Our laboratory customers heat samples in closed vials and draw off the vapour for gas chromatography. We need a clear 6 mL headspace vial, used once, to sell bare; they buy caps separately.

1. Volume is 2 million a year. Aim for no more than 0.10 euro each, ex works.
2. It must hold a 6 mL sample with at least 2.5 mL of vapour space up to the rim. The sampler needle travels 15 mm down from the top face of the septum and must stay clear of the liquid.
3. It must take standard 20 mm crimp caps and hand tools. That fixes a flange 20 mm across and 3.6 mm high at its edge, a neck of 16.5 mm at most and a bore of 12.6 ± 0.2 mm. Caps are 20.1 to 20.4 mm inside and 7.5 mm deep, with a 2.5 mm septum that is squeezed about 0.5 mm under 150 N. The tools need 2.5 mm of straight neck.
4. The closed vial must stay tight up to 3.5 bar. It is heated only under caps that vent at 3.0 ± 0.5 bar.
5. The empty vessel must survive 10.5 bar, three times that pressure.
6. Rack and oven holes are 23 to 24 mm across. The vial must drop in freely and, standing upright in the largest hole, sit within 1.5 mm of its centre. Height is limited to 42 mm by the gripper.
7. It must stand on a 10 degree slope.
8. It must take dry samples to 180 °C, resist water, ethanol, methanol, acetone and DMSO, and add nothing to the vapour. The sample must be visible from all sides.
9. Mass is 10 g at most, for freight and quick warming.
10. The maker's trade is laboratory ware on automatic machines. There is no labour for finishing by hand and no grinding line.

**Design reasoning**

**What the cap and the oven hole leave open**

The cap fixes the flange and the bore. The oven hole brackets the body: it must pass a 23 mm hole, and in a 24 mm hole it may sit 1.5 mm off centre, so it has to be between 21 and 23 mm across. I take 22 ± 0.2 mm. The largest body then has 0.4 mm of clearance a side in the tightest hole, and the smallest sits (24 − 21.8)/2 = 1.1 mm off centre in the loosest.

The simplest vessel would be a straight tube of neck size with a flange on it. With a 12.6 mm bore its section is 125 mm², so 8.5 mL needs 68 mm of height. The limit is 42 mm, and a 16 mm tube would wander 4 mm in the large hole. The vial therefore needs a wide body, a shoulder and a neck.

**A wall that takes heat, solvent and pressure**

Moulded plastic would meet the price, but polypropylene and the cyclic olefins soften below 180 °C, and acetone attacks polysulfone. Plastics also give off traces that would show as false peaks. Glass it is.

Soda-lime glass is cheap but expands about 9 ppm/K. A surface chilled suddenly by 50 K is stressed by E·α·ΔT/(1 − ν), about 40 MPa for soda-lime. For borosilicate 3.3 it is 64,000 × 3.3e-6 × 50 / 0.8 = 13 MPa. I count on about 30 MPa for glass that has been handled, so I choose borosilicate 3.3, clear.

The glass can be moulded from the melt or formed from drawn tube. A moulded vial wants a thicker wall. At 2 mm, the straight body alone gains 47 mm² × 26.9 mm, or 2.8 g, which takes a 9.3 g vial past 10 g. A mould can also leave a seam across the sealing rim, and there is no grinding line to remove it. Drawn tube comes round, even and fire-smooth inside. I use 22 × 1.2 mm tube and leave the body exactly as drawn.

At 10.5 bar the hoop stress in that wall is 1.05 × 10.4 / 1.2 = 9.1 MPa, which is comfortable. The base will be the harder case.

**Room for the liquid and the needle**

Inside the body the section is π × 9.8² = 302 mm². The raised floor and rounded heel take about 0.15 mL, so over a 1.8 mm floor 6 mL stands 22.2 mm above the bench. The squeezed septum is 2 mm thick, so the needle tip ends 13 mm below the rim. With a 41.5 mm height that is at 28.5 mm, 6.3 mm clear of the liquid as filled. The brimful volume is 10.1 mL, which leaves 4.1 mL for vapour.

Hot liquid needs that height. In the smallest vial, with the thickest wall and floor and the septum at full squeeze, the needle stops about 4.5 mm above the cold liquid. Ethanol at 95 °C swells by nearly 10% and rises 2.1 mm. DMSO at 190 °C swells most, by about 19%, and rises 1.14 mL / 290 mm² = 3.9 mm, which leaves 0.6 mm. A 38 mm vial would have only 1 mm to give, and either solvent would reach the needle.

The shoulder slopes at only 20 degrees. It rises 1.1 mm over its 3 mm run, where 45 degrees would rise 3 mm and take 1.9 mm from the body or the neck. The slope still drains when the vial is turned over. Its outer corner has a 3 mm radius and the inner one 1.8 mm about the same centre, so the wall stays 1.2 mm round the bend.

The neck is 16 mm outside and 12.6 mm inside. Its glass section is 76 mm² against 78 mm² in the tube, so as the hot end is rolled in, the wall thickens to 1.7 mm of its own accord, with hardly any stretching.

**A narrow ring for the septum**

If the flange were flat right across, with the same 0.5 mm edge radius, the septum would press on a ring from 14 to 19 mm, about 130 mm². At 150 N that is 1.2 MPa. I bevel the top instead, from 20 mm across down to 16 mm over 1.2 mm of height. After the edges are rounded, a flat ring from 14.0 to 15.7 mm is left, 40 mm² in area. The same crimp now presses at 3.8 MPa, and the bevel centres the cap as it goes on.

The underside of the bead falls 10 degrees towards the neck. As the skirt is folded inward it is forced down the slope and pulls the cap tight. Below the septum and the 3.6 mm edge, 1.9 mm of skirt is left to fold under a 2 mm overhang.

Bead height decides the squeeze, because the crimper closes to a fixed stop. I hold it to ± 0.2 mm, which gives 0.3 to 0.7 mm of squeeze. I estimate 60 N at 0.25 mm and 150 N at 0.5 mm, so about 78 N at the loosest. Gas at 3.5 bar lifts the septum with 0.35 × π/4 × 14² = 54 N, or 68 N if it creeps to the ring's outer edge. The seal holds on paper while the septum is fresh, with modest margin. What the septum loses as it relaxes in the oven is not in that sum, and has to be worked out from its maker's data.

The bead is toleranced 20 +0.1/−0.3 mm, so it never exceeds the tightest cap. A 0.5 mm chamfer at the mouth leads a pipette tip into the bore.

**The base under pressure**

A flat floor of the tube's own 1.2 mm, with 8 mm free radius, would see at 10.5 bar, at its middle, between 0.45 and 1.2 times p·r²/t². That is 21 MPa with a rigid edge and 56 MPa with a free one. The real edge is a wall no thicker than the floor, so it lies between, and that is too near 30 MPa or past it.

I dome the base inward by 1 mm, so that part of the load runs as compression through the dome. At 1.2 mm that alone is not enough. I estimate 27 MPa under such a base, 30 MPa outside the heel and 44 MPa inside it, and where the wall is only 1.1 mm the heel's 30 MPa becomes about 30 × (1.2/1.1)² = 36 MPa, past what I count on once it is scuffed.

So I also gather the floor to 1.8 mm in the flame, which costs some time and leaves uneven cooling for the annealing to relieve. It may lie between 1.7 and 2 mm. The machine is set to each lot of tube, and half a millimetre of tube more or less changes the floor by only 0.5 × 78/302 = 0.13 mm. At 1.7 mm even a flat floor with a free edge would see 1.2 × 1.05 × 8² / 1.7² = 28 MPa at its middle, and the dome lowers that. The turn of the heel is then at least 1.6 mm thick from the floor to its middle, and thins to the wall above that. If its stress falls only in step with thickness, the outside sees 30 × 1.2/1.6 = 22.5 MPa. The thinner wall steadies the floor less, for which I add a quarter: 28 MPa. Inside the heel I expect no more than the 44 MPa of the thin base. That face is untouched and fire-smooth, and should bear 70 MPa or more. All this is to be confirmed by burst tests.

The heel has a 3 mm radius outside and 2.2 mm inside, which keeps the turn about as thick as the floor. The outer radius also leads the vial into its hole. The dome leaves a standing ring about 15.3 to 16 mm across, so a slightly uneven base does not rock.

**From tube to box**

Two million a year suits a rotary machine on which each station is a small upright glass lathe. The only stock bought in is the tube. The spinning end is heated and rolled in to make the shoulder and neck. Rollers then form the bead round a plug, so the bore is straight and the plug draws out. A flame parts the tube, and burner and tool gather and close the base. The vial is annealed at about 560 °C, washed, inspected by camera and boxed. Every surface is one of revolution, and the tooled edges have 0.5 mm radii. Parting holds the length to about 0.5 mm.

There is nothing to assemble. The user fills the vial, lays on the cap with its septum inside, and crimps.

**Against the brief**

1. Price: not costed. Stock tube and no grinding or print serve it; the gathered base costs some flame time. Tube, machine time and scrap have to be priced against the 0.10 euro before release.
2. Volume: met as filled. The smallest body and bore, a 1.3 mm wall, a 2 mm floor and a short vial still leave about 3.5 mL for vapour. Needle: met, with the full 6 mL and each liquid at its sealed limit. In that smallest vial, with the septum at full squeeze, the needle stays about 3.3 mm clear of water at 120 °C, 2.4 mm clear of ethanol at 95 °C and 0.6 mm clear of DMSO at 190 °C.
3. Cap and tools: met, but with nothing to spare at the bead: the largest bead and the tightest cap are both 20.1 mm. The neck is 16.5 mm at its largest, and 3.2 mm of it is straight, or 3.0 mm with the bead at its tallest.
4. Tight at 3.5 bar: to be tested hot, at the loosest crimp.
5. 10.5 bar: not shown. My estimate of about 28 MPa with the thinnest wall and floor is too near the 30 MPa I count on, and the stresses in dome and heel must be calculated properly at those sizes. The scuffed heel is still the weak spot and has little in hand, so before release scuffed vials from the first lots must pass a burst test. The price of a light wall is that safety in heating rests on the venting cap.
6. Holes and height: met, at 0.4 mm clearance a side, 1.1 mm off centre and 42 mm at the tallest, with no height to spare. Pockets made for taller vials need a spacer.
7. Slope: met. Even with its centre of mass at the rim it would tip only at atan(8/41.5) = 10.9 degrees.
8. Heat, solvents and clarity: met. The glass is good for 200 °C with dry samples, resists water and the four solvents, and gives off no vapour of its own. That washing leaves nothing behind is still to be shown by a blank run. Sealed liquids have lower limits, which I estimate at 120 °C for 6 mL of water and 85 °C for methanol.
9. Mass: met as drawn, at 9.3 g, and 9.8 g with a 1.3 mm wall and a 2 mm floor. If that vial is also the widest and tallest it comes to 10.0 g, with nothing to spare. A 16.5 mm neck with a 12.4 mm bore adds 0.2 g more, and the largest bead nearly 0.1 g, so the heaviest vial misses at 10.3 g: the upper limit on the tube's wall must come down from 1.3 to about 1.22 mm.
10. Maker: met. Nothing is ground or finished by hand.

design.py (build123d, millimetres) builds the pieces and their assembly, and ends with product, the parts list, where each made piece names the folder of its shop programs. Its other words: bodies: what moves as one, the first standing still; order: each copy with the way it comes from, and how far; yearly: how many are made in a year; spec: the ratings, loads, sizes and flows of such a product; tolerances: datums, sizes and fits that matter, by piece.

FILE: design.py
"""6 mL headspace vial, 22 x 41.5, with a bevelled 20 mm crimp neck and a radiused bottom.

It is sold open: the crimp cap and its septum are a separate article.
"""
from math import radians, tan

from build123d import *


# Body: the drawn tube
HEIGHT = 41.5  # keeps the needle clear of 6 mL of hot solvent
BODY_D = 22
WALL = 1.2

# Base: gathered and closed in the flame and domed inward, so that the vial stands on a ring just inside the heel
BASE_T = 1.8  # 1.7 to 2.0; thicker than the tube, for 10.5 bar with a scuffed heel
HEEL_R = 3
INNER_HEEL_R = 2.2  # keeps the turn about as thick as the floor
BASE_RISE = 1  # the dome stiffens the base against pressure
CROWN_D = 7
CROWN_R = 20
FOOT_D = 14.5

# Shoulder
SHOULDER_Z = 33.1  # where its slope meets the neck
SHOULDER_ANGLE = 20
SHOULDER_R = 3
NECK_BLEND = 1.2
THROAT_R = 2  # inside, from the shoulder into the bore

# Crimp 20 neck (after ISO 8362-1, with a headspace bevel): flange 20 x 3.6, neck 16.5 at most, bore 12.6
BEAD_D = 20
BEAD_H = 3.6
NECK_D = 16
BORE_D = 12.6
UNDER_ANGLE = 10  # the cap's skirt is folded under this face
RIM_D = 16  # the septum seals on the flat ring inside this
BEVEL_H = 1.2
MOUTH_CHAMFER = 0.5  # leads a tip or stopper into the bore
EDGE_R = 0.5  # tooled and fire-polished edges


def rise(run, angle):
    return run * tan(radians(angle))


body, neck, bead, bore, rim = (d / 2 for d in (BODY_D, NECK_D, BEAD_D, BORE_D, RIM_D))
bead_z = HEIGHT - BEAD_H
body_top = SHOULDER_Z - rise(body - neck, SHOULDER_ANGLE)
room_top = body_top - rise(WALL, (90 - SHOULDER_ANGLE) / 2)

# The two faces of the wall, from the axis up to the rim: (r, z), or (r, z, radius) at a rounded corner
OUTSIDE = [
    (0, BASE_RISE),
    (CROWN_D / 2, BASE_RISE, CROWN_R),
    (FOOT_D / 2, 0, HEEL_R),
    (body, 0, HEEL_R),
    (body, body_top, SHOULDER_R),
    (neck, SHOULDER_Z, NECK_BLEND),
    (neck, bead_z - rise(bead - neck, UNDER_ANGLE), EDGE_R),
    (bead, bead_z, EDGE_R),
    (bead, HEIGHT - BEVEL_H, EDGE_R),
    (rim, HEIGHT, EDGE_R),
]
INSIDE = [
    (0, BASE_RISE + BASE_T),
    (CROWN_D / 2, BASE_RISE + BASE_T, CROWN_R + BASE_T),
    (FOOT_D / 2, BASE_T, HEEL_R - BASE_T),
    (body - WALL, BASE_T, INNER_HEEL_R),
    (body - WALL, room_top, SHOULDER_R - WALL),
    (bore, room_top + rise(body - WALL - bore, SHOULDER_ANGLE), THROAT_R),
    (bore, HEIGHT - MOUTH_CHAMFER, EDGE_R),
    (bore + MOUTH_CHAMFER, HEIGHT, EDGE_R),
]


def make_vial():
    corners = OUTSIDE + INSIDE[::-1]
    with BuildPart() as vial:
        with BuildSketch(Plane.XZ) as section:
            Polygon(*[corner[:2] for corner in corners], align=None)
            for r, z, radius in (corner for corner in corners if len(corner) == 3):
                fillet(section.vertices().sort_by_distance((r, z, 0))[0], radius)
        revolve(axis=Axis.Z)
    return vial.part


if __name__ == "__main__":
    assembly = Compound(children=[
        Location((0, 0, 0)) * make_vial(),  # Vial-1
    ])

OVEN_C = [-20, 200]  # the glass, and dry samples; liquids have their limits under "sealed_max_c"
WORKING_BAR = 3.5  # by which the venting cap has opened
WEIGHT_N = 0.09
on_rim = [rim - EDGE_R, 0, HEIGHT]
under_bead = [(neck + bead) / 2, 0, bead_z - rise((bead - neck) / 2, UNDER_ANGLE)]
grasp = {"grip": "Vial-1", "at": [0, 0, HEIGHT / 2]}  # two fingers across the body
# The hand or sampler moves a cap, tool or needle that is not drawn; the curve is its force on the held vial's mouth
at_mouth = {"grip": "Vial-1", "hold": "Vial-1", "at": [0, 0, HEIGHT]}

product = {
    "name": "6 mL clear crimp headspace vial",
    "yearly": 2000000,
    # Type I borosilicate tube, sold with an expansion of 3.3 or 5.1; the shop has the first
    "pieces": {"Vial": {"folder": "vial", "material": "borosilicate glass 3.3", "finish": "clear"}},
    "bodies": {"vial": ["Vial-1"]},
    "order": [{"put": ["Vial-1"]}],
    "tolerances": {"Vial": {
        "datums": [on_rim, [body, 0, HEIGHT / 2]],  # heights are gauged from the rim, on which the cap seats
        "features": [
            {"at": [body, 0, HEIGHT / 2], "size": [-0.2, 0.2]},
            {"at": [bead, 0, HEIGHT - BEAD_H / 2], "size": [-0.3, 0.1]},  # never over the tightest cap, 20.1
            {"at": [bore, 0, bead_z], "size": [-0.2, 0.2]},
            {"at": [neck, 0, (SHOULDER_Z + bead_z) / 2], "size": [-0.5, 0.5]},
            {"at": on_rim, "flatness": 0.1},
            {"at": under_bead, "place": 0.2},  # the flange's height, which sets the septum's squeeze
            {"at": [body - HEEL_R, 0, 0], "place": 0.5},  # the standing ring
        ],
    }},
    "spec": {
        "size": [BODY_D, BODY_D, HEIGHT],
        "grams": 9.3,  # empty; it holds 6 mL with 4 mL of headspace
        "mates": [["Vial-1", "crimp 20 neck"]],
        "wetted": ["Vial-1"],
        "meets": ["water", "ethanol", "methanol", "acetone", "DMSO", "autoclave"],
        "range_c": OVEN_C,
        "celsius": OVEN_C,
        "bar": WORKING_BAR,
        "closure": "heat only under a crimp 20 cap that is scored to vent at 3.0 +/- 0.5 bar",
        # With 6 mL sealed in at 20 C, vapour and air stay under the 2.5 bar at which that cap may open
        "sealed_max_c": {"water": 120, "ethanol": 95, "methanol": 85, "acetone": 75, "DMSO": 190},
        "loads": [
            {"in": "Vial-1", "bar": 3 * WORKING_BAR},  # also past the 10 bar at which a plain cap tears
            # The crimp presses all round the rim and is carried under the bead, not by the base
            {"on": "Vial-1", "newtons": 150, "way": [0, 0, -1], "at": on_rim},
        ],
        "acts": [
            {"act": "lift", "mate": "bench", "from": 0, "to": 40, **grasp,
             "by": ["weight"], "curve": [[0, WEIGHT_N], [40, WEIGHT_N]], "source": "worked"},
            {"act": "stand in rack", "mate": "headspace vial rack", "from": 0, "to": 20, **grasp,
             "by": ["weight"], "curve": [[0, -WEIGHT_N], [19.9, -WEIGHT_N], [20, 0]], "source": "worked"},
            {"act": "fill", "mate": "pipette tip", "from": 0, "to": 20, **at_mouth,
             "by": ["tip brushing the bore"], "curve": [[0, 0], [20, 0.05]], "source": "estimated"},
            {"act": "place crimp cap", "mate": "crimp 20 cap", "from": 0, "to": 5, **at_mouth,
             "by": ["skirt on the bevel"], "curve": [[0, 0], [4.8, 0.1], [5, 0.5]], "source": "estimated"},
            {"act": "crimp", "mate": "crimp 20 cap", "from": 0, "to": 0.5, **at_mouth,
             "by": ["septum on the rim", "skirt folding"], "curve": [[0, 0], [0.25, 60], [0.5, 150]], "source": "estimated"},
            {"act": "pierce septum", "mate": "sampler needle", "from": 0, "to": 15, **at_mouth,
             "by": ["septum"], "curve": [[0, 0], [3, 8], [4, 3], [15, 3]], "source": "estimated"},
            {"act": "decap", "mate": "crimp 20 cap", "from": 0, "to": 5, **at_mouth,
             "by": ["skirt unbending"], "curve": [[0, 0], [1, 80], [2.5, 10], [5, 0]], "source": "estimated"},
        ],
    },
}
